Hand-over after the visit to a builder of packing lines. He sells complete lines from a catalogue to mid-sized factories that pack fixings, paint and sealants. At the end of these lines two people still lift trays by hand. He wants a guarded palletizing cell with a six-axis arm, 100 a year. It is a mid-priced product: cost matters, but a standing line costs his customers more.

**The load.** Trays are 300 to 400 mm long, 200 to 300 wide, 80 to 150 high and up to 38 kg, with flat tops of film or card. Six come a minute. They are turned as the pattern asks and set down close against each other.

**The arm.** His catalogue will promise 45 kg at the flange, gripper included, and 2,606 mm of reach to the wrist's centre. The flange follows ISO 9409-1-100-6-M8.

**What it meets.**
- The line's conveyor has its belt at 850 mm, 600 mm between its sides and an end drum of 120 mm.
- There are two pallets of 1,219 x 1,016 x 130 mm, stacked to 1,400 mm above the floor.
- Trucks fetch both pallets from the side opposite the line. The cell may stop while somebody is inside.
- The plant gives 480 V three-phase and air at 6 bar.

**Limits.** 3.3 m along the line and 6.4 m across it, with cabinets and everything that sticks out. 2,200 kg for the whole cell.

**Safety.** ISO 13857 and ISO 13855 for reaching in and walking in, EN 619 for the conveyor. If either the air or the power fails, no tray may drop.

**Use.** A dry, dusty hall, two shifts a day. A worn arm must lift off whole and be swapped within a shift, without rewiring.

**Design reasoning**

**The far corner of the first layer**

The hardest place to reach decides where the arm stands. I lay the pallets lengthwise along the line, one each side, with their middles 400 mm ahead of the waist axis J1 and 1,545 beside it. The smallest tray, 300 x 200 and 80 high, is the worst: in the outer corner its middle lies 860 ahead and 1,953 out, which is 2,134 from J1.

My first thought is an arm on the floor beside the conveyor. Half the conveyor (308) and half the arm's foot (275) move it 583 off the line. The far pallet's corner is then sqrt(860² + 2,536²) = 2,678 away, beyond the 2,606 of reach even at shoulder height. So the arm stands on a pedestal over the conveyor, and both pallets are alike to it. The foot is 1,290 above the floor. The pedestal's beams pass 290 over the belt, and its legs leave 810 for a conveyor 616 wide.

The shoulder J2 lies 150 out from J1 and 1,855 up. Upper arm and forearm reach 1,150 + sqrt(1,295² + 170²) = 2,456 from it. With the gripper on, the wrist's centre hangs 286 above a tray. For the far corner it must be sqrt(1,984² + 1,359²) = 2,405 from J2, so it reaches. Close in, the elbow J3 folds to about 57° at the pick and 50° on the nearest tray of a full stack, of the 80° it has.

**What the joints carry**

J2 has a 26 N m motor on a 141:1 cycloidal reducer: 26 x 141 x 0.85 = 3,100 N m rated, with 7,700 at peak. With estimated masses, the arm stretched level asks (85 x 0.58 + 120 x 1.15 + 35 x 1.85 + 30 x 2.4 + 45 x 2.46) x 9.81 = 4,300 N m. The far pallet corner asks about 3,700. Both are well inside the peak and above the rating, so J2 can work there for seconds but not wait there under power.

J3 gives 1,230 N m. A level forearm asks (35 x 0.7 + 30 x 1.25 + 45 x 1.3) x 9.81 = 1,180, before the elbow's own offset. That settles the wrist drives. Three 5 kg motors out at the wrist would add 15 x 9.81 x 1.26 = 185 N m that J3 does not have. They sit at the elbow instead, and drive through spur pairs, two shafts one inside the other, and mitre gears. The inner shaft is only 14 mm thick and over a metre long, so a PTFE ring steadies it near the middle.

J1 has 2,500 N m. Swinging about 900 kg m² at full stretch at 1.9 rad/s² asks 1,700. A tray held on its side would ask about 150 N m of J4 and J5, rated 210 and 250. In normal work it hangs level, and J6, rated 130, sees little more than inertia and seal drag.

At 100 arms a year, sand casting suits the links. Dies would not pay, and welded steel boxes would put weight where J2 has none to spare. The six castings from the upper arm outward are A356 in T6, because I estimate 105 to 134 MPa at peak torque and as-cast metal yields near 90. T6 yields near 165, but the castings' fatigue life at two shifts a day is still to be worked out. The base is grey iron and the turret ductile iron. The castings get draft, 3 mm of stock on milled faces, and cores for gear rooms and harness. The motor covers are thermoformed ABS, and the spur gears we make are hobbed and case-hardened.

**Holding a tray by its top**

Trays stand close together, so side clamps have no room. A few large suction cups would lose the vacuum at one fold of film. I take a foam pad with 24 small cells, each fed through a 1 mm hole, so an uncovered cell leaks little. One cell of 35 x 44 lifts 106 N at -0.7 bar. The smallest tray covers 18 cells: 1,900 N. Swinging 38 kg at 5 m/s² with a friction of 0.5 asks 38 x 9.81 + 38 x 5 / 0.5 = 750 N. Loaded moves are held to that acceleration.

The suction valve stays where it is when the power fails, and the brakes close. If the air fails, a 20 l receiver falling from 5.5 to 3.5 bar feeds the ejector for 40 l / 230 l/min = 10 s, and the arm needs about 3 s to set its tray down.

**Leads that turn with the arm**

J1 turns 180° each way. Seven leads rise on its axis through a 92 mm pipe, from a slack bend in the base to a clamp on the turret. If the 506 mm of straight run take all the twist, that is 180 / 0.506 = 356° a metre, where the cable bears 360. J6 turns more than a full turn each way, which would wind up any hose, so a rotary union at the flange takes air and vacuum through. A coil behind the wrist pays out what J4 and J5 need.

**Conveyor, frame and people**

The conveyor is a belt on a steel bed. A 30 mm roller bridges the infeed. With the tail drum in the middle of its travel the widest gap is 90 mm, and even a 200 mm tray that comes crosswise has its middle 100 from its end, so an evenly filled one cannot tip in. But the roller follows the drum, and 12 mm further in the gap is 102: there it can. The take-up's inward travel must be shortened. Skid, pedestal and conveyor are sawn S235 tube and laser-cut plate in one welded frame. Welding pulls it, so the seat for the arm is milled and reamed afterwards.

The fence has openings 20 wide, for which ISO 13857 asks 120 mm to the hazard. The controller keeps 200. Against reaching over a fence of 2,000 it would ask up to 600, but the gripper at a pallet's outer edge leaves about 330 and the turning turret less than 400. So the fence is 2,500 high, which asks 100. The front panels are 2,000, since the controller keeps 800 from the whole front. The panel over the infeed is 2,000 too, but for want of room: with J2 leaning back 53° of its 90, the elbow's underside is there at 1,855 + 1,150 x cos 53° - 128 = 2,419, and would strike a panel of 2,500. Leaning back all the way, the upper arm lies level at 1,855 and would strike one of 2,000 too, so there only the controller's 200 keep it off. Every post has its foot across the fence: along it, a push would meet 60 mm of foot instead of 150. The infeed opening is 170 high over the belt, which a 150 mm tray passes and which stays under the 180 at which a person could get through. The turning turret is some 720 from it, and an arm reaches 850. So a tunnel of 3 mm plate, welded to the pedestal's legs, runs over the belt from there to the infeed screen. Round its lower edge it is about 240 + 710 = 950 to the gripper at a pallet's near corner, and up through the pedestal to the turret a little more. At the pallets I weigh interlocked gates against light curtains. Gates must be opened and shut for every pallet and need room to swing, so I take curtains. They need 1,600 x 0.4 + 8 x (30 - 14) = 768 mm, and the pallet's front edge is 915 away, which the gripper overhangs by 100 at most. The only reset is outside.

**Building it and swapping the arm**

The frame comes first, then the conveyor. Base, J1 reducer and turret go on as one, then the arm joint by joint, the harness, covers, gripper and fence. Each reducer's locating pin is pressed into the bare link, so no press force passes through bearings. To swap the arm, four M20 screws, two plugs, an air tube and an earth lead come off. Two dowels place the next one.

**Against the brief**

- Floor space: met, 2.94 x 5.77 m from the conveyor's nose to the curtain columns' feet and from the operator's stop button to the controller.
- Mass: 2,025 kg estimated, to be weighed.
- Reach: met, 2,606 mm.
- 45 kg: to be tested. Holding it is within peak torque everywhere, but at full stretch and over the far pallet corner J2 is above its continuous rating, so the mean over a real cycle decides.
- Tray sizes and 38 kg: to be tested on film. The suction suffices by the sums above. The end stop stands 100 mm above the belt, so a lower tray of 300 must be gripped about 50 mm off centre.
- Six a minute: I count about 8 s a tray, to be tested.
- Pallets and 1,400 mm stacks: met, though a pallet passes the skid by only 27 mm.
- Line's conveyor, tool flange, 480 V and 6 bar: met, except that a crosswise 200 mm tray can tip in at the roller until the take-up is shortened.
- Guarding: met on paper for reaching through the mesh, for reaching over it everywhere but at the infeed, for walking in and for the 5 mm belt gaps. The 0.4 s stopping time must be measured. To be tested at the infeed: the 950 round the tunnel are more than an arm's 850, but an opening of 170 may let in part of the shoulder too. Not met over the infeed panel: its 2,000 ask up to 600, and the turning turret leaves less than 400. Whether J2 gets an earlier stop, so that the panel can be higher, or the panel moves further out is still to be worked out. Not met over the curtains: they end at 1,850, and for an arm that moves above a high stack ISO 13855 asks more there than the 768. How much higher they must be, or how much further the controller's zone must reach, is still to be worked out. Not met under the fence: its panels end 110 above the floor, for which ISO 13857 asks 850, and the gripper comes within about 330. A sill with a way for the cables must close that gap. The gap of some 20 mm between the line's drum and the roller is not covered either. A fixed bar in it, its width chosen anew whenever the roller is moved, must leave no more than 5 mm on each side. How it is held, just where the conveyor's sides end, is still to be worked out.
- Air failing: to be tested, with 10 s for a set-down of about 3. Not met once a curtain has stopped the arm: it cannot set its tray down.
- Power failing: met only while the plant's air lasts. If that goes too, the tray drops about 10 s later. For both failures, catches must spring shut under the lifted tray, from sides that are still free at its place, and open only just above it. The gripper and its union already fill nearly all of the 45 - 38 = 7 kg, so they must lose what the catches weigh; whether they can is still to be shown.
- Swap within a shift, dust and two-shift life: to be tested.
- Price: not costed.

Weak spots that stay open: J2 and J3 have no continuous torque to spare, so their mean over a real cycle must be worked out, and larger motors chosen if it is too high. The leads in J1 have almost no twist to spare: they need a longer straight run, or J1 a smaller range. J4's bearing sees an estimated 2,400 N m at J3's peak, against 2,500, so that peak must be capped lower or a stronger bearing chosen. The end stops catch jogging and stalls, not full speed, so the controller's zones are set to brake the arm before them. They also keep the ejector off the wrist when J5 is near its end.

**Trays overhead and hands at the belt**

The model that follows has neither the catches, nor the lighter gripper and union that they call for, nor the bar at the roller and the shorter take-up, nor anything against reaching under the fence or over the curtains and the infeed panel yet. All of them hold up its release.

design.py (build123d, millimetres) builds the pieces and their assembly, and ends with product, the parts list, where each made piece names the folder of its shop programs. Its other words: bodies: what moves as one, the first standing still; joins: how the copies of a body hold; joints: a tree, each at 0 in the pose drawn; stops: copies that meet at the end of a range; couples: gears, screws, belts and cables; followers: pushed along until they touch; cables: drawn only; order: each copy with the way it comes from, and how far; show: about six seconds of the product at work; stands: false if it is held, hung or bolted down; mounted: what a wall, door or bench holds; yearly: how many are made in a year; spec: the ratings, loads, sizes and flows of such a product; drives: what moves each axis; tools: tool points with their payload. Part 1 of 7:

FILE: design.py
"""Palletizing cell: a six-axis arm of 45 kg payload and 2606 reach, with a foam vacuum gripper, on a pedestal over its infeed conveyor, inside a fence."""
import functools
import math
from bisect import bisect
from collections import namedtuple
from itertools import accumulate

from build123d import *


# ---------------------------------------------------------------- Axes
FOOT_HEIGHT = 1290                      # the arm's foot above the floor
J2_AT = (150, 565)                      # out from J1, above the foot
UPPER_ARM, ELBOW_OFFSET, FOREARM, FLANGE = 1150, 170, 1295, 175
J2_POSE, FOREARM_DIP = -3.5, 59
J3_POSE, J5_POSE = FOREARM_DIP - J2_POSE, 90 - FOREARM_DIP
J2_RANGE, J3_RANGE, J5_RANGE = (-90, 135), (-205, 80), (-125, 125)      # J3 against the upper arm; the controller allows 440 against the floor

# ---------------------------------------------------------------- Shop sizes
STOCK, DRAFT, LEAST_DRAFT = 3, 1.5, 1.1 # castings: machining stock, degrees of draft
LEAD_IN, RING_CORD = 0.5, 1.5           # chamfer of bores and shaft ends; cord of the O-rings round spigots
DRILL_POINT = 0.3                       # of its diameter, at 118 degrees
PITCH = {3: 0.5, 4: 0.7, 5: 0.8, 6: 1, 8: 1.25, 10: 1.5, 12: 1.75, 16: 2, 20: 2.5}
CLEARANCE = {3: 3.4, 4: 4.5, 5: 5.5, 6: 6.6, 8: 9, 10: 11, 12: 13.5, 16: 17.5, 20: 22}
HEAD = {3: 5.5, 4: 7, 5: 8.5, 6: 10, 8: 13, 10: 16, 12: 18, 16: 24, 20: 30}       # ISO 4762
BEARINGS = {"6001": (12, 28, 8, 17.1), "6004": (20, 42, 12, 27), "6005": (25, 47, 12, 32), "6805": (25, 37, 7, 28.8), "6901": (12, 24, 6, 15.8)}      # bore, outside, width, inner ring
# Each bearing has one pressed ring and one that slides. The long shafts are located at the wrist, and float at the elbow.
HOUSING = {name: sizes[1] - 0.01 for name, sizes in BEARINGS.items()}    # bores for pressed outer rings, N7
SLIDING_HOUSING = {name: sizes[1] + 0.01 for name, sizes in BEARINGS.items()}    # and for sliding ones, H7
FLOAT = 1.5                             # room behind a floating ring; 40 K moves the forearm's end 0.4 against the shafts
JOURNAL_12, JOURNAL_20, JOURNAL_25 = 12.01, 20.01, 25.01                 # k5
HUB_12, HUB_25 = 11.99, 24.98                                            # P6, pressed onto those
SLIDING_12, SMALL_HUB = 11.99, 11.97                                     # g6 under a sliding inner ring, and the bore that is pressed onto that
TRACK = 0.1                             # ground off a shaft's diameter where a lip seal runs, within h11
FINE_PITCH = 1                          # of sensors, air fittings and grease plugs
GREASE_PLUG, GREASE_THREAD = (8, 8, 5), 7        # DIN 906 M8x1: thread, length, and how far in its taper is tight; under the thread the hole is too narrow for it
Dowel = namedtuple("Dowel", "d length places")                           # ISO 2338 m6 or a diamond pin, half in each piece
# Beside a close register or a round dowel, a diamond pin sets only the angle, and gives way toward that centre.
DIAMOND_SHANK, DIAMOND_SHORT = 0.02, 1  # its shank over the hole, p6, and its head short of the hole's floor
DIAMOND_HEAD, DIAMOND_LAND, DIAMOND_FLANK = 0.995, 0.2, 30               # its head and lands, of the hole's diameter, and the flanks' angle
Key = namedtuple("Key", "width height length depth")                     # DIN 6885, KEY_25 of its low form; depth in the shaft
KEY_12, KEY_14, KEY_25, KEY_24, KEY_32 = Key(4, 4, 10, 2.5), Key(5, 5, 18, 3), Key(6, 4, 12, 2.5), Key(8, 7, 28, 4), Key(10, 8, 32, 5)

# ---------------------------------------------------------------- Bought drives
Bolts = namedtuple("Bolts", "size count circle length")
Motor = namedtuple("Motor", "square flange body brake cap cap_length pilot shaft shaft_length key draw_bolt bolts")
LARGE_MOTOR = Motor(174, 18, 205, 45, 100, 45, 114.3, 32, 50, KEY_32, 8, Bolts(12, 4, 200, 35))
MEDIUM_MOTOR = Motor(130, 14, 165, 38, 76, 40, 110, 24, 46, KEY_24, 6, Bolts(8, 4, 145, 30))
SMALL_MOTOR = Motor(90, 10, 150, 34, 54, 38, 80, 14, 32, KEY_14, 5, Bolts(6, 4, 100, 20))
PILOT_HEIGHT, SHOULDER = 4, 6           # of every motor, from its flange
# Pilots and outputs are h7 and their seats H7, each drawn at its tight limit.
# Lengths run back from the output face: to the case's nose, the two faces of its flange, and its tail.
Reducer = namedtuple("Reducer", "outside pilot output bore nose front back tail case_bolts output_bolts dowel ratio")
J1_REDUCER = Reducer(347, 292, 262, 106, 12, 40, 75, 88, Bolts(12, 12, 320, 55), Bolts(16, 9, 220, 45), Dowel(12, 24, ((110, 0),)), 35)
J2_REDUCER = Reducer(295, 246, 220, 40, 10, 22, 52, 78, Bolts(12, 16, 272, 50), Bolts(16, 12, 184, 60), Dowel(12, 24, ((92, 0),)), 141)
J3_REDUCER = Reducer(250, 204, 180, 32, 10, 20, 48, 68, Bolts(10, 12, 228, 45), Bolts(12, 9, 148, 55), Dowel(10, 24, ((74, 0),)), 121)
J4_REDUCER = Reducer(184, 158, 150, 60, 16, 22, 57, 72, Bolts(6, 12, 171, 50), Bolts(8, 12, 100, 90), Dowel(8, 20, ((50, 0),)), 37)      # its output screws go through the carrier from behind
J5_REDUCER = Reducer(140, 112, 100, 36, 8, 14, 27, 42, Bolts(6, 8, 127, 25), Bolts(6, 11, 78, 25), Dowel(8, 20, ((39, 0),)), 47)       # its dowel takes the twelfth screw's place
J6_REDUCER = Reducer(120, 94, 80, 20, 6, 14, 36, 52, Bolts(5, 8, 108, 30), Bolts(8, 6, 42, 16), Dowel(6, 16, ((26, 0),)), 33)
J4_MAIN_BEARING = (146, 122, 12)        # two tapered roller rows carry the forearm: 815 N m at rest, 2400 at the peak torque of J3
SPUR_GAP, SPUR_WIDTH = 7, 13            # the crankshafts' gears behind the tail of J1 to J3
REGISTER = 4                            # how deep a link takes its reducer's output

# ---------------------------------------------------------------- Base (z from the foot)
FOOT, FOOT_THICK, FOOT_BOLTS = (535, 550), 26, [(x, y) for x in (-205, 205) for y in (-235, 235)]
FOOT_DOWEL = Dowel(16, 40, ((205, 185), (-205, -185)))
BASE_BODY, BASE_WALL, BASE_TOP, BASE_SKIRT = (380, 530), 10, 292, 440
DECK_UNDER, J1_FACE = 155, 175
PLUG_BOX_END, PLUG_BOX_WIDTH, PLUG_BOX_TOP = -330, 320, 172
BASE_DRAINS = [(x, y) for x in (-122, 122) for y in (-122, 122)]
PLUG_WINDOW, PLUG_Z = (264, 104), 82
PLUG_PLATE, PLUG_PLATE_SCREWS = (296, 136, 5), [(y, PLUG_Z + z) for y in (-140, 0, 140) for z in (-60, 60)]
PIPE, PIPE_BORE, PIPE_FLANGE, PIPE_BOLTS = 100, 92, (144, 6), Bolts(6, 4, 128, 16)
PIPE_COLLAR, PIPE_TRACK, PIPE_CONE = (112, 5), 310, (96, 7)              # the seal's track starts there; the cone leads the pipe into the seal
PIPE_SEAL = (120, 12)

# ---------------------------------------------------------------- Turret (the base's coordinates)
TURRET_UNDER = J1_FACE + J1_REDUCER.back
DECK, DECK_RADIUS, GEAR_ROOM_TOP = (296, 346), 228, 316
TURRET_PARTING, TURRET_WALL, SHOULDER_RADIUS = 40, 22, 188
TURRET_OUTLINE = [(-205, 330, 0), (-256, 500, 40), (-244, 574, 30), (90, 756, 120), (255, 752, 110), (342, 640, 120), (336, 490, 120), (215, 330, 0)]
TURRET_RIB, TURRET_RIB_TOP = [(-190, 330), (-174, 330), (-228, 504, 14), (-220, 556, 10), (40, 694), (33, 708), (-233, 566, 20), (-244, 502, 28)], 104      # along the wall's back edge
J1_MODULE, J1_TEETH, J1_WHEEL = 2.5, (28, 96), (289, 309)
J1_MOTOR_ANGLE, J1_MOTOR_FACE = 240, 355
PINION_ROOM, PINION_WALL = (82, 284), 7 # diameter and floor, in a boss under the deck
J1_CENTRES = J1_MODULE * sum(J1_TEETH) / 2
J1_MOTOR_AT = (J1_CENTRES * math.cos(math.radians(J1_MOTOR_ANGLE)), J1_CENTRES * math.sin(math.radians(J1_MOTOR_ANGLE)))
ARM_FACE = 172                          # y of the J2 and J3 outputs
J2_SEAT, J2_FLOOR, J2_MOTOR_FACE = ARM_FACE - J2_REDUCER.back, 62, 15
DECK_HOLES = [(-150, 130), (150, 130), (195, -60), (110, -172)]          # for lifting eyes and the fixture
WALL_HOLES = [(-190, 560), (-50, 630), (20, 380), (110, 372)]            # for cable ties
HARNESS_HOLE = ((-124, 424), 56)
DECK_PLUGS = [("+Z", round(DECK[1] - abs(y - TURRET_PARTING) * math.tan(math.radians(LEAST_DRAFT)), 1), (x, y)) for x, y in ((110, -70), (-60, 110))]      # grease in and out: side, level, place
J2_PLUG = (J2_AT[0] + 103, J2_AT[1])    # grease goes in beside the motor, through the reducer, and out at the hub
COVER_POSTS = [(-190, 500), (-44, 616), (205, 425)]
COVER_FACE, COVER_WALL, COVER_EDGE = -247, 3, 22
COVER_FACETS = [((0, COVER_FACE, 0), (0, -1, 0)), ((0, 38, 752), (0, -0.39, 1)), ((-236, 38, 570), (-0.55, -0.03, 1)), ((-238, 38, 0), (-1, -0.05, 0)), ((292, 38, 0), (1, -0.16, 0)),
                ((268, 38, 716), (1, -0.3, 1)), ((292, 38, 462), (1, -0.06, -0.7)), ((-238, 38, 470), (-1, -0.05, -0.28)), ((0, COVER_FACE, 388), (0, -1, -0.38))]

# ---------------------------------------------------------------- Upper arm (along it from J2; across; y)
ARM_PARTING, ARM_WALL, ARM_HUB = 200, 12, 200
ARM_ROWS = [(-148, -148, 148, 158, 258), (10, -148, 148, 158, 258), (160, -106, 142, 150, 256), (320, -80, 124, 134, 250), (600, -82, 110, 134, 252), (860, -90, 100, 146, 258),
            (1010, -106, 108, 156, 262), (1140, -126, 126, 158, 262), (1276, -126, 126, 158, 262)]
HUB_WELL, GREASE_PLUGS = (46, 6), ((-26, 0), (26, 0))                    # the thin middle of each hub
LUG_PAD = 72                            # width of the thick wall between a stop lug and its hub
CLAMP_RING, J5_CLAMP_RING = 5, 4        # steel between the aluminium hubs and their screws' heads
ARM_WINDOWS, ARM_WINDOW = (("+Y", (18, 290), 247), ("-Y", (14, 720), 142)), 56       # side, place, face; the second lies 115 outside the hood's sweep

# ---------------------------------------------------------------- Elbow (x along the forearm, from J3)
J3_SEAT, J3_FLOOR, J3_MOTOR_FACE, BARREL = ARM_FACE - J3_REDUCER.back, 76, 30, 128
ELBOW_PARTING, GEARBOX_HALF, GEARBOX_CORNER = 65, 110, 40
MOTOR_WALL, GEARBOX_FRONT, GEAR_ROOM = (112, 130), 190, 196
WRIST_MODULE, GEAR_WIDTH = 1.5, 12
WRIST_TEETH = {4: (24, 68), 5: (29, 63), 6: (34, 58)}                    # stepped, so that each pinion clears the wheels that it passes
WRIST_CENTRES = WRIST_MODULE * sum(WRIST_TEETH[4]) / 2
WRIST_MOTOR_ANGLES, GEAR_PLANES = {4: 135, 5: 45, 6: 225}, {6: 135, 5: 150, 4: 165}
WRIST_MOTORS = {j: (WRIST_CENTRES * math.cos(math.radians(a)), WRIST_CENTRES * math.sin(math.radians(a))) for j, a in WRIST_MOTOR_ANGLES.items()}
NOSE_BOLTS, NOSE_FLANGE, NOSE_SPIGOT = Bolts(10, 4, 236, 30), 12, 5
ELBOW_PLUGS = [(up, ELBOW_OFFSET + s * round(GEARBOX_HALF - ELBOW_PARTING * math.tan(math.radians(DRAFT)), 1), (160, 0)) for up, s in (("+Z", 1), ("-Z", -1))]       # grease in and out
J3_PLUG = (40, -75)                     # as on J2
VENT, VENT_PITCH = 10, 25               # slots in the motor covers
J4_SEAT = 240
J4_FACE = J4_SEAT + J4_REDUCER.back
HOOD_PAD, HOOD_SCREWS, HOOD_BACK, HOOD_FRONT, HOOD_SEAM = 108, [(121, ELBOW_OFFSET - 15), (121, ELBOW_OFFSET + 45)], -128, 132, 75
CUP_END, CUP_SCREWS, CUP_FLAT, CUP_EDGE = -192, [(75, 0), (0, -73)], 103, 10
VALVE_SCREWS, VALVE_PORT = [(163, ELBOW_OFFSET + s * 25) for s in (-1, 1)], 90

# ---------------------------------------------------------------- Forearm and wrist (x along the forearm's axis)
FOREARM_ROOT, FOREARM_END, FOREARM_WALL = (156, 16), 1060, 8
FOREARM_FLANGE, WRIST_COLLAR = (154, 14), 23      # wide enough for a straight driver beside the tube
ROOT_BORE, TIP_BORE = (76, 28), 34      # cored; the J4 screws go into the ring round the first
TIP_CONE = (20, 2)                      # the core narrows from behind the wrist face to before it, and leaves a neck that feeds the spigot
FOREARM_PROFILE = [(59, 322, 12), (60, 420, 200), (58, 860, 200), (49, 1000, 120), (49, 1043, 3)]
WRIST_BOLTS, WRIST_DOWEL, WRIST_SPIGOT = Bolts(8, 8, 136, 30), Dowel(8, 20, ((68, 0),)), 72
RETAINER, RETAINER_BOLTS = (68, 42, 3), Bolts(4, 4, 59, 10)              # holds the tube shaft's front bearing
TUBE_SEALS, CORE_SEAL = {"rear": (52, 7), "front": (40, 7)}, (20, 3)     # bore and width; they keep the grease out of the forearm
CHEEK_MODULE, CHEEK_TEETH, CHEEK_GEAR, CHEEK_PLANES = 1.5, 50, 10, (84, 96)
IDLER_X = FOREARM - CHEEK_MODULE * CHEEK_TEETH
CROSS_X = FOREARM - 2 * CHEEK_MODULE * CHEEK_TEETH
BIG_MITRE, SMALL_MITRE = (23.5, 32, 53), (11.5, 18, 26)                  # toe, heel and back, from the apex
TUBE_END, CORE_SHOULDER, CORE_END = 34, 32, 12                           # from the apex
TUBE, TUBE_BORE, CORE = 28, 16, 14
STEADY_X, STEADY_BUSH = 615, (TUBE_BORE - 0.1, CORE - 0.8, 15)           # in a groove of the core shaft: lifts its whirling speed from 1700 to 6900 rpm; it runs to 2000
CHEEK, CHEEK_FLOOR, CHEEK_HALF, CHEEK_ROOM, CHEEK_COVER = (66, 108), 82, 54, 41, 12
CHEEK_SCREWS = [(x, z) for x in (CROSS_X, IDLER_X, FOREARM) for z in (-47.5, 47.5)] + [(CROSS_X - 47.5, 0), (FOREARM + 47.5, 0)]
CHEEK_PLUGS = [(IDLER_X + s * 37, s * 26) for s in (-1, 1)]              # grease in and out
CHEEK_DOWEL = Dowel(5, 12, ((IDLER_X - 37, 47.5), (IDLER_X + 37, -47.5)))
IDLER_SPACER = (16, 12.1, 2.5)
J5_FACE, TILT_FACE, J5_SKIRT, J5_DRUM = 34, 37, 39, 81
J5_CORED = 65                           # the floor of the cast room behind the J5 reducer
NECK_ROWS = [(1057, -64, 64, 64, 2), (1076, -63, 64, 63, 2), (1110, -52, 78, 55, 2.4), (1145, -49, 92, 53, 2.6), (1170, -40, 92, 46, 2.6), (1197, -30, 92, 42, 2.6)]
NECK_PORT, NECK_FACE, NECK_BOLTS = 70, -46, Bolts(4, 4, 81, 12)
PORT_CAP, TILT_CAP, CAP_SPIGOT = 10, 15.5, 4      # the caps' heights; each has a grease plug in its middle
TILT_ROWS = [(-88, -62, 48, 88, 3), (5, -62, 48, 88, 3), (50, -63, 50, 79, 2.8), (88, -63, 57, 64, 2.3), (118, -67, 67, 67, 2), (153, -67, 67, 67, 2)]
TILT_HOLLOW = 72
TILT_ROOM, TILT_FLOOR, TILT_PORT_FACE, TILT_BOLTS = 100, 24, -60, Bolts(5, 6, 113, 12)
J6_FACE, TILT_NOSE, J6_BEARING = 155, 150, 52
SNOUT_ROOM = (31, 66, 97)               # behind the J6 reducer: radius, from, to; it leaves 6 of wall under the cheek face
NOSE_PAD = 5                            # more stock at the root of the nose's bore, so that the wall feeds its rim
SNOUT_PLUG = ("-Y", -63, (82, 0))       # grease out
# Tool flange: ISO 9409-1-100-6-M8
TOOL_FLANGE, TOOL_PILOT, TOOL_BOLTS, TOOL_DOWEL = 125, (63, 6), Bolts(8, 6, 100, 70), (8, (50, 0))
TOOL_PLAY = 0.08                        # of the rotary union's spigot in that pilot, e7

# ---------------------------------------------------------------- End stops, two degrees past the ranges of J1 to J3
OVERTRAVEL = 2
# J1 turns more than once round between its stops: the turret's lug pushes a block along a bar, until its buffer ring meets one of two cheeks on the base.
J1_LUG_X, J1_LUG_WIDTH, J1_LUG_END = (234, 282), 40, 252
STOP_BLOCK, STOP_BAR, STOP_BAR_AT, STOP_TRAVEL, STOP_CHEEK = (60, 40, 75), (24, 224), (-262, 223), 45, (28, 191, 248)  # the cheeks' thickness, foot and top
STOP_BAR_FITS, STOP_BLOCK_HOLE = (23.98, 24.04), 24.5                    # the bar's shank, f7, and its pressed end, s6
STOP_RING = (50, 25, 20)                # polyurethane, bonded to each side of the block; it is squeezed over the last degree
BUFFER, BUFFER_GRIP, BUFFER_SCREW, STOP_LUG = (50, 36), 20, 45, 44        # J2 and J3: lugs of the upper arm meet buffers on M16 screws
J2_STOP_RADIUS, J2_LUG_ANGLE, J2_PAD, J2_LUG_END = 195, 15, 100, 112     # angles from +z toward +x; pads and ends in y
J3_STOP_RADIUS, J3_BUFFER_ANGLE, J3_PAD, J3_LUG_END = 165, 70, 112, 118

# ---------------------------------------------------------------- Zero holes
# A reamed hole on each side of every joint. With the arm upright and the forearm and wrist level and straight, a gauge with two pins drops into each pair.
ZERO_HOLE = (6, 6)
ZEROS = {1: (("+Y", 220.7, (0, 276)), ("+Y", DECK_RADIUS, (0, 320))),                                 # side, face and place: on the link that stands, and on the one that turns
         2: (("+X", J2_AT[0] + 163.1, (100, J2_AT[1])), ("+X", 148.1, (ARM_PARTING, 0))),
         3: (("-X", -126.1, (ARM_PARTING, UPPER_ARM)), ("-X", -127, (100, 0))),
         4: (("+Y", 102.4, (222, 0)), ("+Y", 80, (305, 0))),
         5: (("+Z", J5_DRUM, (FOREARM, 72)), ("+Z", 88.1, (0, -7))),
         6: (("-Z", -67, (110, 0)), ("-X", -TOOL_FLANGE / 2, (0, -11)))}

# ---------------------------------------------------------------- Gripper (z from the tool flange)
UNION_HEIGHT, GRIPPER, GRIPPER_CORNER, GRIPPER_RIM, GRIPPER_ROOF = 45, (400, 200, 42), 26, 16, 12
GASKET, GASKET_SEAT, PORT_PLATE, FOAM = 1, (4, 0.8), 4, 20               # the seat's width and depth
PORTS, PORT, FOAM_CELL = [((i - 3.5) * 45, (j - 1) * 54) for i in range(8) for j in range(3)], 1, (35, 44, 6)
PLATE_SCREWS = [(x, y) for x in (-172, -86, 0, 86, 172) for y in (-92, 92)] + [(-192, 0), (192, 0)]
EJECTOR, EJECTOR_X, EJECTOR_SCREWS, EJECTOR_RING = (44, 110, 24), 150, (-38, 38), (16, 2)
BONDED_SEAL = (14, 8.7, 1)
SPARE_PORT, ROOF_RECESS = (-170, 46), ((36, 130, 9, (-135, 0)), 3)       # the recess's outline and depth
ROOF_POCKETS, POCKET_DEPTH = [(46, 160, 14, (x, 0)) for x in (-89, 89)], 8      # they lighten the roof from inside
# A rotary union takes air and vacuum through J6: its rotor carries the gripper, and an arm holds its stator to the tilt housing.
UNION, UNION_JOURNAL, UNION_CORE, UNION_RING = 122, 116, 54, (68, 2)     # the rotor's diameters, and the O-ring under it
STATOR, STATOR_Z, STATOR_FLAT = 150, (-26, -2), 72
Port = namedtuple("Port", "radius angle z")
UNION_PORTS = {"air in": Port(73, 62, -10), "sensing": Port(73, 46, -18), "air out": Port(60, 120, -36)}       # M10 x 1
UNION_CHANNEL, UNION_WAY, UNION_RISER = (122, 5), 4.5, 44                # the stator's two grooves; the drilled ways, and the radius at which the air goes down
FITTING_THREAD, FITTING_RISE, FITTING_REACH = 10, 12, 24                 # of a push-in elbow
TORQUE_ARM, TORQUE_EYE, TORQUE_WINDOW = (44, 8), 36, (48, 20, 20)        # width and thickness; its round end; the window's length, width and place
TORQUE_SCREWS = [(x, sum(STATOR_Z) / 2) for x in (-14, 14)]
TORQUE_BUSH, BUSH_SLEEVE, BUSH_X, BUSH_SEAT = (20, 16), (12, 20), 113, 64.5       # diameters and lengths; its place on the tilt housing
HOSE, HOSE_PITCH, HOSE_HEIGHT = 10, 26, 37
COIL_AT, COIL_RADIUS, COIL_TURNS = (110, 150, 200), 35, 6.5              # the hoses' slack for J4 and J5, behind the wrist
HOSE_POSTS = ((214, 0, 100), (1110, 13, 52))                             # on the gearbox nose and on the wrist's neck
POST_SHOULDER, POST_SEAT, POST_THREAD = 1, 18, 12                        # a post's shoulder above that place, the milled seat under it, and the thread's depth
JUNCTION, JUNCTION_SCREWS = ((-101, -67), (-66, J3_MOTOR_FACE), (-4, 34)), [(-84, -26), (-84, 44)]
Trunk = namedtuple("Trunk", "d y place")                                 # y at the junction, and its place in the bundle
TRUNKS, BOOT = {"power": Trunk(17, 2, (-9, 0)), "encoder": Trunk(11, -22, (9, 7)), "air": Trunk(10, -42, (9, -7))}, 40      # boots carry them out through the J3 cover's back
TRUNK_Z = sum(JUNCTION[2]) / 2

# ---------------------------------------------------------------- Connector plate (across it, and down from its middle)
Socket = namedtuple("Socket", "at cut_out flange screws hood")          # rectangular industrial connectors, EN 175301-801, sizes 24B and 10B
SOCKETS = {"power": Socket((-72, 28), (108, 35), (140, 43), (130, 32), (120, 43, 76)), "encoder": Socket((-95, -28), (60, 35), (93, 43), (83, 32), (73, 43, 57))}
SOCKET_FLANGE, SOCKET_DEPTH, SOCKET_GLAND = 4, 22, 20
AIR_INLET, BOARD_AT, BOARD, BATTERY_AT, CELL = (-26, -28), (21, 0), (44, 84, 1.6), (86, 0), (34.2, 61.5)
EARTH_AT, LUG = (21, 0), 1
BULKHEAD = (20, 24, 22)                 # union for 10 mm tube: thread, flats, length behind its hexagon
BOARD_HOLES = [(-16, -36), (16, -36), (-16, 36), (16, 36)]
BOARD_INLET, BOARD_OUTLET = -24, 22     # its two sockets, along the board, which hangs face down

# ---------------------------------------------------------------- Harness through J1 (the base's coordinates)
# Seven leads, each rated for a twist of 360 degrees a metre, run free from a clamp in the base, through a slack bend and up the axis, to a clamp high on the turret's wall.
Lane = namedtuple("Lane", "d place")                                     # its way through both clamps
LANES = {"J1 power": Lane(14, (8, 18)), "power": Lane(TRUNKS["power"].d, (7, 0)), "J2 power": Lane(14, (8, -18)),
         "J1 encoder": Lane(7, (-8, 18)), "encoder": Lane(TRUNKS["encoder"].d, (-9, 7)), "air": Lane(TRUNKS["air"].d, (-9, -7)), "J2 encoder": Lane(7, (-8, -18))}
CLAMP_HALF, HALF_SCREWS = (56, TURRET_PARTING, 12), (-23, 23)            # width, depth from the split, thickness
INSERT, INSERT_SQUEEZE, INSERT_LIP = (36, 56, 6), 3, 2                   # width, length as clamped, and corners; it is so much longer when free
UPPER_CLAMP_AT, LOWER_CLAMP_AT = (-3, 587), (-190, 62)                   # x and z
TWIST_START, SLACK_BEND, ARCH_BEND, ARCH_FALL = 73, 53, 45, 35           # the height where the straight run begins; the bundle's radii under it and over it, and its fall under the cover
BRACKET_Y, BRACKET_THICK, BRACKET_FOOT, BRACKET_TAB = -7, 8, (22, 131), (14, 4)   # the foot's depth and top; the tab's width and length
BRACKET_SCREWS = (84, 124)

# ---------------------------------------------------------------- Skid and pedestal (from the floor under J1)
SKID = (50, 200)
TUBE_WALL = 6
SPINE_X, SPINE_WIDTH, SPINE_HALF = -450, 200, 1176
OUTRIGGER_Y, OUTRIGGER_WIDTH, OUTRIGGER_END = 885, 250, 1730
LEG, LEG_X, LEG_Y, TIE_X = 150, (SPINE_X, 170), 480, (170, 990)
TOP_BEAM, TOP_PLATE, TOP_PLATE_X = 120, (660, 30), (-525, 290)
ARM_SEAT, ARM_SEAT_DEPTH = ((-345, 305), 570), 2                         # milled into the top plate after welding, and open to its front
FIXTURE_HOLES = [(x, s * 310) for x in (-300, 40) for s in (-1, 1)]
TOP_REACH, BEARER_Y, GUARD_LOW, END_CAP = 950, 255, 630, 4
TUNNEL_X, TUNNEL_Z = (-775, -385), (460, 1095)   # from the infeed screen to the pedestal's legs; the arm's cables pass over it
LEG_TOP = FOOT_HEIGHT - TOP_PLATE[1] - TOP_BEAM
FRAME_EARTH, CLAMP_REACH, CLAMP_HOLES = (-470, EARTH_AT[0]), 40, ((-40, 26), (-10, 14), (15, 10), (40, 5))      # the holes' places and sizes
RECEIVER, RECEIVER_AT, RECEIVER_FOOT, RECEIVER_PORTS = (206, 690), (sum(TIE_X) / 2, 660, SKID[1] + 125), (140, 170, 5), (-35, 35)      # 20 l of air, on the two ties; outlet and inlet
RECEIVER_SCREWS = [RECEIVER_AT[1] + s * 70 for s in (-1, 1)]
FEET, FOOT_PAD = [(x, s * y) for x, y in ((SPINE_X, 1080), (1580, OUTRIGGER_Y)) for s in (-1, 1)], (100, 20)

# ---------------------------------------------------------------- Conveyor
DRUM_X, DRUM, DRUM_SHAFT, BELT_TOP, BELT = (-850, 1000), (120, 596), 25, 850, (590, 3)
DRUM_Z = BELT_TOP - BELT[1] - DRUM[0] / 2
SIDE_Y, SIDE_X, SIDE_Z, SIDE_THICK = 300, (-940, 1090), (570, 900), 8
SIDE_NOSE = [(-700, 700), (-570, SIDE_Z[0])]     # the sides are shallower where they reach out through the fence
ACCESS_AT, ACCESS_HOLE, ACCESS_COVER, ACCESS_BOLTS = (650, 725), 100, 140, Bolts(5, 4, 120, 10)      # for cleaning under the belt
STAND, STAND_TOP, BED, BED_X, RUNGS_X = (50, 3), 680, 3, (-770, 920), (-700, 75, 850)
BEARING_SCREWS, DRUM_FLANGE, EYE_AT = (-38.1, 38.1), (71, 11), (900, 876)        # BLF205
GEARMOTOR_BOLTS, GEARMOTOR_FLANGE = Bolts(8, 4, 130, 20), 12
TAKE_UP, JACK_BLOCK, JACK_GAP, JACK_SCREW = 12, (25, 20), 20, 60         # the tail drum slides this far each way
NUT_PLATE, DRUM_RECESS = (98, 46, 8), 12        # behind each tail bearing, in the hollow end of the drum
NIP_GAP, TAIL_GUARD = 5, 600            # EN 619: no more than this beside the belt, or between it and the plate under the tail drum
# A free roller bridges the infeed, where the line's conveyor butts on the sides. A tray of 300 spans 90 from a like drum to it, and 68 on to the belt's crown.
ROLLER, ROLLER_AXLE, ROLLER_SCREW = (30, 590), 10, (6, 20)
ROLLER_Z = BELT_TOP - 1 - ROLLER[0] / 2
ROLLER_AT = (DRUM_X[0] - round(math.sqrt((DRUM[0] / 2 + BELT[1] + NIP_GAP + ROLLER[0] / 2) ** 2 - (ROLLER_Z - DRUM_Z) ** 2), 1), ROLLER_Z)

# ---------------------------------------------------------------- Fence and cabinets
FENCE_HEIGHT, FRONT_HEIGHT, POST, POST_FOOT, COLUMN = 2500, 2000, (50, 3), (150, 60, 12), 80      # ISO 13857, table 2, asks 100 to the hazard over 2500, and up to 600 over 2000, as the front and infeed panels are
FENCE_X, FENCE_Y, CORNER_RADIUS = (-790, 1925), 2490, 700
SIDE_POSTS, END_POSTS = (445, 925, FENCE_Y - CORNER_RADIUS), (FENCE_X[0] + CORNER_RADIUS, 1110, FENCE_X[1])
CURTAIN_Y, CURTAIN_BOX_Z, CURTAIN_BOX, BEAMS = 915, 1020, (56, 166, 340), (250, 1850)
COLUMN_FOOT, EMITTER, EMITTER_Z = (64, 190), 30, (150, 1950)             # each emitter is screwed to an end post, and leaves no gap beside it
PANEL_LOW, INFEED_TOP, PANEL_FRAME, PANEL_GAP, WIRE = 110, 1300, 20, 10, 2.5
SLOT, CROSS_WIRE = (20, 150), 2         # the mesh's openings at most, wide and high: ISO 13857, table 4, then asks 120 to the hazard
SCREEN_FRAME, TRAY_WINDOW = 10, (700, SIDE_NOSE[0][1] - 5, BELT_TOP + 170)       # the conveyor's nose passes it, and the way over the belt is lower than the 180 of ISO 13857
BRACKET_Z, BRACKET_LEGS = (420, 1200, 1390, 1670, 2170), (4, 6)                # under the head, and tapped
CABLE_TRAY, CABLE_TRAY_AT, TRAY_CLIPS, TRAY_WIRE = (1500, 50), (35, 215), (-530, -175, 175, 530), 4       # its place: in from the posts, and up
TRAY_CATCH = (12, 1, 0.5)               # a clip's width, which passes between two wires, its spring leaf and its barb
CURTAIN_CLAMPS, CURTAIN_STUDS, COLUMN_CORNERS = (400, 1800), (1070, 1400), (190, 1950)      # heights on the columns
BUTTON_Z, BUTTON_PLATE = {"Stop button": 1320, "Entry button": 1100}, (2, 32)    # they look out through a plate of the front panel: its thickness, and their holes
RAIL, RAIL_Z = (50, 12), (1430, 1850)
Cabinet = namedtuple("Cabinet", "x depth z")
MAIN_CABINET, LOGIC_CABINET, SCREEN_BOX = Cabinet((-160, 820), 300, (760, 2110)), Cabinet((880, 1650), 250, (1240, 2030)), Cabinet((1140, 1680), 140, (1370, 1900))
TRANSFORMER = (260, 240, (1400, 1780))  # on the main cabinet's side
STAND_OFF, BEZEL, SCREEN = 6, (300, 260, 8), (230, 180, 1)
STOP_BUTTON_AT, RESET_BUTTON_AT = DOOR_BUTTONS = (200, -200), (120, -200)        # the cell's only reset: outside, and out of reach from within (ISO 13849-1, 5.2.2)
CABLE_DUCT, CABINET_LUG = (60, 70), (40, 20)     # along the main cabinet's lower rear edge, and on its upper rear corners
BEZEL_SCREWS = [(x, y) for x in (-135, 135) for y in (-115, 115)]
CONTROLLER = ((1190, 1760), (2590, 3060), (0, 750))
STACK_LIGHT_AT = (1590, 2580)
PENDANT, PENDANT_AT = (200, 290, 50), (1620, 2800)
PALLET, PALLET_AT = (1219, 1016, 130), (400, -1545)


# ================================================================ Ways of modelling
WAYS = {"+X": (1, 0, 0), "-X": (-1, 0, 0), "+Y": (0, 1, 0), "-Y": (0, -1, 0), "+Z": (0, 0, 1), "-Z": (0, 0, -1)}
FEATURES = []       # the machined features of the piece being built, in order


def point(up, level, at=(0, 0)):
    """The point at level along an axis; at gives the other two coordinates, in the order x, y, z."""
    return Vector({"X": (level, *at), "Y": (at[0], level, at[1]), "Z": (*at, level)}[up[1]])


def place(up, level=0, at=(0, 0), turn=0):
    """Stands a piece there with its z toward up."""
    return Plane(point(up, level, at), (0, 1, 0) if up[1] == "X" else (1, 0, 0), WAYS[up]).location * Location((0, 0, 0), (0, 0, turn))


def polar(radius, angle, at=(0, 0)):
    return at[0] + radius * math.cos(math.radians(angle)), at[1] + radius * math.sin(math.radians(angle))


def ring(bolts, at=(0, 0)):
    return [polar(bolts.circle / 2, (k + 0.5) * 360 / bolts.count, at) for k in range(bolts.count)]


def rectangle(width, height, radius=0, at=(0, 0)):
    return [(at[0] + a * width / 2, at[1] + b * height / 2, radius) for a, b in ((-1, -1), (1, -1), (1, 1), (-1, 1))]


def outline(corners, up="+Z", level=0):
    """A flat face through corners (a, b) or (a, b, radius)."""
    spots, runs = [point(up, level, c[:2]) for c in corners], []
    for k, (corner, here) in enumerate(zip(corners, spots)):
        radius = corner[2] if len(corner) > 2 else 0
        back, on = (spots[k - 1] - here).normalized(), (spots[(k + 1) % len(spots)] - here).normalized()
        half = math.radians(back.get_angle(on)) / 2
        runs.append([here + back * (radius / math.tan(half)), here + (back + on).normalized() * (radius / math.sin(half) - radius), here + on * (radius / math.tan(half))] if radius else [here])
    edges = []
    for run, following in zip(runs, runs[1:] + runs[:1]):
        if len(run) == 3:
            edges.append(Edge.make_three_point_arc(*run))
        if (run[-1] - following[0]).length > 1e-6:
            edges.append(Edge.make_line(run[-1], following[0]))
    return Face(Wire(edges))


def prism(corners, up, start, end):
    return Solid.extrude(outline(corners, up, start), point(up, end - start))


def block(x, y, z):
    return Solid.make_box(abs(x[1] - x[0]), abs(y[1] - y[0]), abs(z[1] - z[0]), Plane((min(x), min(y), min(z))))


def rod(d, start, end, up="+Z", at=(0, 0)):
    return Solid.make_cylinder(d / 2, abs(end - start), Plane(place("+" + up[1], min(start, end), at)))


def drum(profile, up="+Z", at=(0, 0)):
    """A round body from its half section: corners (radius, level) or (radius, level, corner radius)."""
    return Solid.revolve(outline(profile, "+Y"), 360, Axis.Z).moved(place("+" + up[1], 0, at))


def sleeve(outside, inside, start, end, up="+Z"):
    return drum([(inside / 2, start), (outside / 2, start), (outside / 2, end), (inside / 2, end)], up)


def drafted(corners, up, start, end, edge=0, draft=DRAFT):
    """An outline drawn from the parting at start to end, with draft and a rounded far edge."""
    way, face = point(up, end - start), outline(corners, up, start)
    solid = Solid.extrude_taper(face if face.normal_at().dot(way) > 0 else -face, way, draft)
    return solid.fillet(edge, solid.faces().sort_by(Axis((0, 0, 0), way))[-1].edges()) if edge else solid


def faceted(facets, edge, inset=0):
    """A cover's body between flat facets (point, outward normal), all edges rounded; inset gives the room inside."""
    solid = block((-900, 900), (-900, 900), (-900, 1200))
    for spot, normal in facets:
        solid = solid.split(Plane(Vector(spot) - Vector(normal).normalized() * edge, z_dir=normal), Keep.BOTTOM)
    return solid.offset_3d([], edge - inset, kind=Kind.ARC)


def sunk(up, level, depth):
    return level - depth * (1 if up[0] == "+" else -1)


def cut(*solids):
    add(list(solids), mode=Mode.SUBTRACT)


def faced(name, up, level, size, at=(0, 0), stock=2 * STOCK):
    """A milled face, open all round."""
    FEATURES.append(dict(kind="face", name=name, up=up, floor=level, top=sunk(up, level, -stock), size=size, at=at))
    cut(prism(rectangle(*size, 0, at), up, level, sunk(up, level, -stock)))


def seat(name, up, d, top, floor, at=(0, 0), cored=0, fit=False):
    """A round recess or bore; cored is what is open already. A fit has a lead-in."""
    FEATURES.append(dict(kind="seat", name=name, up=up, d=d, top=top, floor=floor, at=at, cored=cored, fit=fit))
    mouth = [(d / 2, sunk(up, top, LEAD_IN)), (d / 2 + LEAD_IN, top)] if fit else [(d / 2, top)]
    cut(drum([(0, floor), (d / 2, floor), *mouth, (0, top)], up, at))


def ring_groove(up, d, level, at=(0, 0)):
    """Round the mouth of a bore, for an O-ring that the mating flange squeezes by a fifth; gives the groove's floor."""
    floor = sunk(up, level, 0.8 * RING_CORD)
    seat("O-ring groove", up, d + 2.8 * RING_CORD, level, floor, at, cored=d - 12)
    return floor


def pocket(name, up, corners, top, floor, cored=0):
    """A milled pocket or window; cored is the stock on its walls, if it is cast."""
    FEATURES.append(dict(kind="pocket", name=name, up=up, corners=corners, top=top, floor=floor, cored=cored))
    cut(prism(corners, up, floor, top))


def vents(up, length, count, first, top, floor):
    """A row of slots through a cover, narrower than a finger."""
    for k in range(count):
        pocket("vent", up, rectangle(length, VENT, VENT / 2, (first[0], first[1] + k * VENT_PITCH)), top, floor)


def drilled(name, up, d, points, top, floor, through=True, reamed=False):
    FEATURES.append(dict(kind="drill", name=name, up=up, d=d, points=points, top=top, floor=floor, through=through, reamed=reamed))
    cut(*[drum([(0, top), (d / 2, top), (d / 2, floor), (0, floor if through else sunk(up, floor, DRILL_POINT * d))], up, p) for p in points])


def tapped(name, up, size, points, top, depth, through=False, fine=False, room=None):
    """Threads at their major diameter; a blind one is drilled two pitches deeper, or on to the level room."""
    floor, pitch = sunk(up, top, depth), FINE_PITCH if fine else PITCH[size]
    FEATURES.append(dict(kind="tap", name=name, up=up, d=size, pitch=pitch, points=points, top=top, floor=floor, through=through, room=room))
    cut(*[rod(size, top, floor, up, p) for p in points])
    if not through:
        cut(*[rod(tap_drill(size, pitch), floor, sunk(up, floor, 2 * pitch) if room is None else room, up, p) for p in points])


def tap_drill(size, pitch):
    return round(size - pitch + 0.01, 1)


def dowel_holes(name, up, dowel, top, through=0, at=(0, 0)):
    """Reamed; blind, or through a wall of that thickness."""
    drilled(name, up, dowel.d, [(at[0] + a, at[1] + b) for a, b in dowel.places], top, sunk(up, top, through or dowel.length / 2 + 1), through=bool(through), reamed=True)


def zero_hole(joint, turns):
    up, face, at = ZEROS[joint][turns]
    drilled("zero hole", up, ZERO_HOLE[0], [at], face, sunk(up, face, ZERO_HOLE[1]), through=False, reamed=True)

def grease_ports(up, face, points, room, name="grease plugs"):
    """A short thread for a taper plug; its core hole goes on to the level room."""
    tapped(name, up, GREASE_PLUG[0], points, face, GREASE_THREAD, fine=True, room=room)
    cut(*[rod(GREASE_PLUG[0], sunk(up, face, -1), face, up, p) for p in points])


def output_places(unit):
    """Of the screws of a reducer's output. On J5 none stands in the way of the J6 mitre."""
    bolts = unit.output_bolts
    return [polar(bolts.circle / 2, (k + 1) * 360 / (bolts.count + 1)) for k in range(bolts.count)] if unit is J5_REDUCER else ring(bolts)


def thread_depth(bolts, grip):
    """Of the holes for these screws, two pitches past their tips."""
    return math.ceil(bolts.length - grip + 2 * PITCH[bolts.size])


def spot_faced(name, up, size, points, top, head):
    FEATURES.append(dict(kind="counterbore", name=name, up=up, d=math.ceil(HEAD[size] + 1), points=points, top=top, floor=head))
    cut(*[rod(math.ceil(HEAD[size] + 1), top, head, up, p) for p in points])


def counterbored(name, up, size, points, top, head, floor):
    """Clearance holes whose screws' heads bear at the level head."""
    drilled(name, up, CLEARANCE[size], points, top, floor)
    spot_faced(name, up, size, points, top, head)


def slot(key, level):
    return rectangle(key.width, key.length, key.width / 2, (0, level))


def keyseat(key, shaft, level):
    """In a shaft along z, toward +x."""
    FEATURES.append(dict(kind="keyseat", name="keyseat", up="+X", key=key, at=(0, level), top=shaft / 2, floor=shaft / 2 - key.depth))
    cut(prism(slot(key, level), "+X", shaft / 2 - key.depth, shaft / 2 + 1))


def keyway(key, bore, start, end):
    """Through a hub along z, toward +x."""
    reach = round(bore / 2 + key.height - key.depth + 0.3, 1)
    FEATURES.append(dict(kind="keyway", width=key.width, reach=reach, start=start, end=end))
    cut(block((0, reach), (-key.width / 2, key.width / 2), (start, end)))


def ground(d, bar, start, end):
    """A seal's track or a shallow groove, ground into a bar along z."""
    FEATURES.append(dict(kind="ground", d=d, start=start, end=end))
    cut(sleeve(bar + 1, d, start, end))


def steps(*rows):
    """A stepped profile from rows (diameter, from, to)."""
    return [spot for d, start, end in rows for spot in ((d, start), (d, end))]


def turned(outside, inside=(), edge=LEAD_IN):
    """Revolves a profile about z: (diameter, z) from the lower end up, outside and inside. Square outer corners get their chamfer."""
    loop = [Vector(d / 2, z) for d, z in [*outside, *reversed(inside or [(0, outside[0][1]), (0, outside[-1][1])])]]
    broken = []
    for k, here in enumerate(loop):
        back, on = loop[k - 1] - here, loop[(k + 1) % len(loop)] - here
        square = here.X > 0 and on.cross(back).Z > 0 and abs(back.dot(on)) < 1e-6 and min(back.length, on.length) > 1.9 * edge
        broken.append([(v.X, v.Y) for v in ([here + back.normalized() * edge, here + on.normalized() * edge] if square else [here])])
    FEATURES.append(dict(kind="turn", outside=sum(broken[:len(outside)], []), inside=sum(broken[len(outside):], [])[::-1] if inside else []))
    revolve(outline(sum(broken, []), "+Y"), Axis.Z)


def tip_diameter(module, count):
    return module * (count + 2)


def teeth(module, count, start, end):
    """Involute teeth of 20 degrees, cut into a blank about z; one points along +x."""
    backlash, angle = 0.05 * module, math.radians(20)
    FEATURES.append(dict(kind="teeth", module=module, count=count, start=start, end=end, backlash=backlash))
    pitch = module * count / 2
    base, root, tip = pitch * math.cos(angle), pitch - 1.25 * module, pitch + 1.1 * module
    involute = lambda a: math.tan(a) - a
    half = lambda r: math.degrees((math.pi * module / 2 - backlash) / (2 * pitch) + involute(angle) - involute(math.acos(min(1, base / r))))
    low = max(root, base)
    flanks = [[Vector(*polar(r, side * half(r) + (side < 0) * 360 / count), start) for r in (low, (low + tip) / 2, tip)] for side in (1, -1)]
    feet = [Vector(*polar(root, side * half(low) + (side < 0) * 360 / count), start) for side in (1, -1)]
    bottom = [flanks[0][0], *(feet if root < base else []), flanks[1][0]]
    gap = Face(Wire([*(Edge.make_three_point_arc(*f) for f in flanks), Edge.make_line(flanks[0][2], flanks[1][2]), *(Edge.make_line(a, b) for a, b in zip(bottom, bottom[1:]))]))
    cut(*[Solid.extrude(gap, (0, 0, end - start)).rotate(Axis.Z, k * 360 / count) for k in range(count)])


def section(x, y0, y1, z0, z1, n, mid, slope, side):
    """The outline across X at x: y0 to y1 wide at height mid, z0 to z1 high. n: 2 an ellipse, 3 full, 6 nearly square; (above, below) if they differ. Both halves lean in from mid by slope, the draft."""
    y, half, edges = (y0 + y1) / 2, (y1 - y0) / 2, []
    for high, power in zip((z1 - mid, z0 - mid), n if isinstance(n, tuple) else (n, n)):
        if abs(high) < 1e-6:
            edges.append(Edge.make_line((x, y1, mid), (x, y0, mid)))
            continue
        lean = min(slope * abs(high), 0.6 * half)
        turns = [k * math.pi / 400 for k in range(401)]
        rise = [abs(math.sin(t)) ** (2 / power) if 0 < k < 400 else 0 for k, t in enumerate(turns)]
        fine = [Vector(x, y + (half - lean * r) * math.copysign(abs(math.cos(t)) ** (2 / power), math.cos(t)), mid + high * r) for t, r in zip(turns, rise)]
        run = [0, *accumulate((b - a).length for a, b in zip(fine, fine[1:]))]
        spots = [(bisect(run, s := run[-1] * k / 12) - 1, s) for k in range(1, 12)]
        points = [fine[0], *(fine[i] + (fine[i + 1] - fine[i]) * ((s - run[i]) / (run[i + 1] - run[i])) for i, s in spots), fine[-1]]
        ways = [Vector(0, -lean, way * high).normalized() * (run[-1] / 12) for way in (1, -1)]
        edges.append(Edge.make_spline(points, ways, parameters=list(range(13)), scale=False))
    return Wire([edges[side < 0], Edge.make_line((x, y0, mid), (x, y1, mid))] if side else edges)


def rounded(s, depth, how):
    """Rows that close the end s over depth: a "dome", a barrel about "y" or "z" (which narrows at its tip, for draft), or "flat" with an edge of that radius."""
    x, y0, y1, z0, z1, n, mid = s
    y, out = (y0 + y1) / 2, []
    for f in (0.12, 0.2, 0.3, 0.4, 0.5, 0.6, 0.7, 0.8, 0.87, 0.93, 0.97, 0.99, 1):
        fy, fz = {"dome": (f, f), "y": (1, f), "z": (f, 1 - (1 - f) ** 4 * 1.3), "flat": (1, 1)}[how]
        edge = abs(depth) * (1 - f) * (how == "flat")
        out.append((x + depth * (1 - math.sqrt(1 - f * f)), y + (y0 - y) * fy + edge, y + (y1 - y) * fy - edge, mid + (z0 - mid) * fz + edge, mid + (z1 - mid) * fz - edge, n, mid))
    return out


def even(rows):
    """Rows at even steps, on curves that pass through the given ones and never overshoot them: a loft through uneven sections bulges."""
    flat = [(*r[:5], *(r[5] if isinstance(r[5], tuple) else (r[5], r[5])), r[6]) for r in rows]
    steps = [math.hypot(b[0] - a[0], max(abs(v - u) for u, v in zip(a[1:5], b[1:5]))) for a, b in zip(flat, flat[1:])]
    rates = [[(v - u) / h for u, v in zip(a, b)] for a, b, h in zip(flat, flat[1:], steps)]
    slopes = [rates[0], *([2 * p * q / (p + q) if p * q > 0 else 0 for p, q in zip(a, b)] for a, b in zip(rates, rates[1:])), rates[-1]]
    out, count = [], min(max(round(sum(steps) / 15), 20), 40)
    for i in range(count):
        s, k = i * sum(steps) / (count - 1), 0
        while k < len(steps) - 1 and s > steps[k]:
            s, k = s - steps[k], k + 1
        t, h = s / steps[k], steps[k]
        r = [(1 + 2 * t) * (1 - t) ** 2 * a + t * (1 - t) ** 2 * h * p + t * t * (3 - 2 * t) * b + t * t * (t - 1) * h * q for a, b, p, q in zip(flat[k], flat[k + 1], slopes[k], slopes[k + 1])]
        out.append((*r[:5], (r[5], r[6]), r[7]))
    return out


def laid(rows, wall, start, end, past):
    rows = [(*r[:5], r[5] if len(r) > 5 else 2.5, r[6] if len(r) > 6 else (r[3] + r[4]) / 2) for r in rows]
    if wall:
        slope = lambda k, i: (rows[min(k + 1, len(rows) - 1)][i] - rows[max(k - 1, 0)][i]) / (rows[min(k + 1, len(rows) - 1)][0] - rows[max(k - 1, 0)][0])
        rows = [(r[0], *(r[i] + wall * math.hypot(1, slope(k, i)) * (1 if i % 2 else -1) for i in range(1, 5)), *r[5:]) for k, r in enumerate(rows)]
    for way, how in ((1, start), (-1, end)):
        first, rest = (rows[0], rows[1:]) if way > 0 else (rows[-1], rows[-2::-1])
        first = (first[0] + way * (wall if how else -past * bool(wall)), *first[1:])
        rows = ((rounded(first, way * max(how[0] - wall, 1), how[1]) if how else [first]) + rest)[::way]
    return even(rows)


def body(rows, wall=0.0, start=None, end=None, side=0, past=1.0, draft=1.5, at=Plane.XY):
    """A smooth solid along X through rows (x, y0, y1, z0, z1, n, mid); n and mid may be left off; mid = z0 (a flat bottom) is for solid bodies with square or dome ends only.
    start, end: (depth, "dome", "y", "z" or "flat") closes that end inside the first or last x, round or with an edge radius, and the next row lies further in than depth; None cuts it square and leaves it open.
    With wall: the room inside, which runs past an open end. side: 1 or -1 gives only what lies above or below mid; a room then reaches 1 past it, so that a half shell is the one less the other. at: where X, Y and Z lie."""
    rows = [(*r[:6], r[6] - side * bool(wall)) for r in laid(rows, wall, start, end, past)]
    near = [(rows[max(k - 1, 0)], rows[min(k + 1, len(rows) - 1)]) for k in range(len(rows))]
    steep = [min(math.hypot(1, max(abs(b[1] - a[1]), abs(b[2] - a[2])) / (b[0] - a[0])), 4) for a, b in near]
    return Solid.make_loft([at * section(*r, math.tan(math.radians(draft)) * s, side) for r, s in zip(rows, steep)])


# ================================================================ The arm's castings
# Each *_casting() is the outer body as it leaves the sand, with its stock; *_rooms() is what sand or a core keeps open in it.
# The aluminium castings are solution-treated and aged to T6 before they are machined.
def casting(outer, *rooms):
    add(outer)
    cut(*rooms)


def stop_places(radius, angle, limits, at):
    """Where something must stand, about a joint, to meet what lies at this angle just past each limit."""
    apart = OVERTRAVEL + 2 * math.degrees(math.asin((BUFFER[0] + STOP_LUG) / 4 / radius))
    return [polar(radius, 90 - angle - limit - way * apart, at) for way, limit in zip((-1, 1), limits)]


J2_BUFFERS, J3_BUFFER = stop_places(J2_STOP_RADIUS, J2_LUG_ANGLE, J2_RANGE, J2_AT), polar(J3_STOP_RADIUS, 90 - J3_BUFFER_ANGLE)
ARM_LUGS = [(polar(J2_STOP_RADIUS, 90 - J2_LUG_ANGLE), J2_LUG_END), *((at, J3_LUG_END) for at in stop_places(J3_STOP_RADIUS, J3_BUFFER_ANGLE, J3_RANGE, (0, UPPER_ARM)))]
STOP_MIDDLE, STOP_GAP = -TURRET_PARTING, STOP_TRAVEL + STOP_BLOCK[1] / 2 + STOP_RING[2]      # the middle of the J1 stop, and from there to each cheek


def boss(d, at, parting, end):
    """Along y, drafted from the parting."""
    return drum([(0, parting), (d / 2 + abs(end - parting) * math.tan(math.radians(DRAFT)), parting), (d / 2, end, 2), (0, end)], "+Y", at)


def buffer_pads(places, level):
    for at in places:
        seat("buffer pad", "+Y", BUFFER[0] + 8, level + STOCK, level, at)
    tapped("buffer screws", "+Y", 16, places, level, BUFFER_SCREW - BUFFER_GRIP + 2 * PITCH[16])


def hose_post_seat(x, y, z, from_side=False):
    """A spot face, or a flat that a cutter's side leaves."""
    level = z + POST_SHOULDER
    if from_side:
        pocket("hose post seat", "-Y", rectangle(POST_SEAT + 22, 24, 11, (x, level + 12)), y - 40, y + 12)
    else:
        seat("hose post seat", "+Z", POST_SEAT, level + 2 * STOCK, level, (x, y))
    tapped("hose post", "+Z", 8, [(x, y)], level, POST_THREAD)


@functools.cache
def base_casting():
    with BuildPart() as cast:
        add(drafted(rectangle(*FOOT, 45), "+Z", -STOCK, FOOT_THICK, 6))
        add(drafted(rectangle(*BASE_BODY, 80), "+Z", -STOCK, J1_FACE + REGISTER + STOCK, 18, 2))
        add(drafted(rectangle(200, PLUG_BOX_WIDTH + 12, 20, (PLUG_BOX_END + 100 - 5.5, 0)), "+Z", -STOCK, PLUG_BOX_TOP, 8, LEAST_DRAFT))
        add(drum([(0, -STOCK), (BASE_SKIRT / 2 + 10, -STOCK), (BASE_SKIRT / 2, BASE_TOP, 5), (0, BASE_TOP)]))
        thick, foot, top = STOP_CHEEK
        add(drafted(rectangle(156, 2 * (STOP_GAP + thick + 4), 10, (STOP_BAR_AT[0] + 40, STOP_MIDDLE)), "+Z", PLUG_BOX_TOP - 1, foot))
        add([drafted(rectangle(150, thick, 8, (STOP_BAR_AT[0] + 40, STOP_MIDDLE + s * (STOP_GAP + thick / 2))), "+Z", foot, top, 4) for s in (-1, 1)])
    return cast.part


def base_rooms():
    body = [v - 2 * BASE_WALL for v in BASE_BODY]
    under = drafted(rectangle(*body, 70), "+Z", -STOCK, DECK_UNDER - STOCK, 12, 2).fuse(
        drafted(rectangle(220, PLUG_BOX_WIDTH - 16, 12, (PLUG_BOX_END + 110 + BASE_WALL, 0)), "+Z", -STOCK, DECK_UNDER - STOCK, 6),
        drum([(0, -STOCK), (BASE_SKIRT / 2 - 2, -STOCK), (BASE_SKIRT / 2 - 8, DECK_UNDER - STOCK, 12), (0, DECK_UNDER - STOCK)]))
    well = drum([(0, DECK_UNDER - 5), (PIPE / 2 - 5, DECK_UNDER - 5), (PIPE / 2 - 4, J1_FACE + REGISTER + STOCK), (BASE_SKIRT / 2 - 13, J1_FACE + REGISTER + STOCK, 8), (BASE_SKIRT / 2 - 10, BASE_TOP), (0, BASE_TOP)])
    back = prism(rectangle(*PLUG_WINDOW, 12, (0, PLUG_Z)), "+X", PLUG_BOX_END - 1, PLUG_BOX_END + 16).fuse(
        drafted(rectangle(60, PLUG_BOX_WIDTH + 40, 6, (PLUG_BOX_END - 20, 0)), "+Z", -STOCK, PLUG_BOX_TOP + 10) & block((-500, PLUG_BOX_END), (-300, 300), (-50, 300)))
    return under.fuse(back), well


def make_base():
    unit = J1_REDUCER
    with BuildPart() as base:
        casting(base_casting(), *base_rooms())
        drilled("drains", "+Z", 8, BASE_DRAINS, J1_FACE + REGISTER + STOCK, DECK_UNDER - STOCK)
        faced("foot, front", "-Z", 0, (380, FOOT[1] + 2), (FOOT[0] / 2 + 2 - 190, 0), STOCK)
        faced("foot, rear", "-Z", 0, (240, FOOT[1] + 2), (PLUG_BOX_END - 2 + 120, 0), STOCK)
        seat("under the deck", "-Z", unit.output_bolts.circle + 36, DECK_UNDER - STOCK, DECK_UNDER, cored=PIPE - 12)
        seat("pipe collar recess", "-Z", PIPE_COLLAR[0] + 1, DECK_UNDER, DECK_UNDER + PIPE_COLLAR[1], cored=PIPE - 12)
        ring_groove("-Z", PIPE, DECK_UNDER + PIPE_COLLAR[1])
        drilled("carrier screws", "-Z", CLEARANCE[16], ring(unit.output_bolts), DECK_UNDER, J1_FACE + REGISTER + STOCK)
        tapped("cable pipe screws", "-Z", PIPE_BOLTS.size, ring(PIPE_BOLTS), DECK_UNDER, thread_depth(PIPE_BOLTS, PIPE_FLANGE[1]))
        seat("deck", "+Z", unit.pilot + 8, J1_FACE + REGISTER + STOCK, J1_FACE + REGISTER, cored=PIPE - 12)
        seat("carrier register", "+Z", unit.output, J1_FACE + REGISTER, J1_FACE, cored=PIPE - 12, fit=True)
        seat("cable pipe bore", "+Z", PIPE + 0.1, J1_FACE, DECK_UNDER + PIPE_COLLAR[1] - 1, cored=PIPE - 12, fit=True)
        dowel_holes("carrier dowel", "+Z", unit.dowel, J1_FACE)
        drilled("foot screws", "-Z", CLEARANCE[20], FOOT_BOLTS, 0, FOOT_THICK)
        dowel_holes("foot dowels", "-Z", FOOT_DOWEL, 0, FOOT_THICK)
        spot_faced("foot screw seats", "+Z", 20, FOOT_BOLTS, FOOT_THICK, FOOT_THICK - 2)
        tapped("connector plate screws", "-X", 5, PLUG_PLATE_SCREWS, PLUG_BOX_END, BASE_WALL + 12, through=True)
        drilled("stop bar", "+Y", STOP_BAR[0], [STOP_BAR_AT], STOP_MIDDLE + STOP_GAP + STOP_CHEEK[0], STOP_MIDDLE - STOP_GAP - STOP_CHEEK[0], reamed=True)
        zero_hole(1, False)
    return base.part


def turret_ring(radius, start, end):
    """Round about J1, and widest at the parting."""
    faces = [Face(Wire([Edge.make_ellipse(radius, radius + side * TURRET_PARTING, Plane((0, TURRET_PARTING, start)), *turn) for side, turn in ((-1, (0, 180)), (1, (180, 360)))]))]
    return Solid.extrude(faces[0], (0, 0, end - start))


def roofed(solid, parting, low, high):
    """Gives the top and bottom of a body their draft along y; low and high are its levels at the parting."""
    fall = 400 * math.tan(math.radians(LEAST_DRAFT))
    return solid & prism([(parting - 400, low + fall), (parting, low), (parting + 400, low + fall), (parting + 400, high - fall), (parting, high), (parting - 400, high - fall)], "+X", -500, 500)
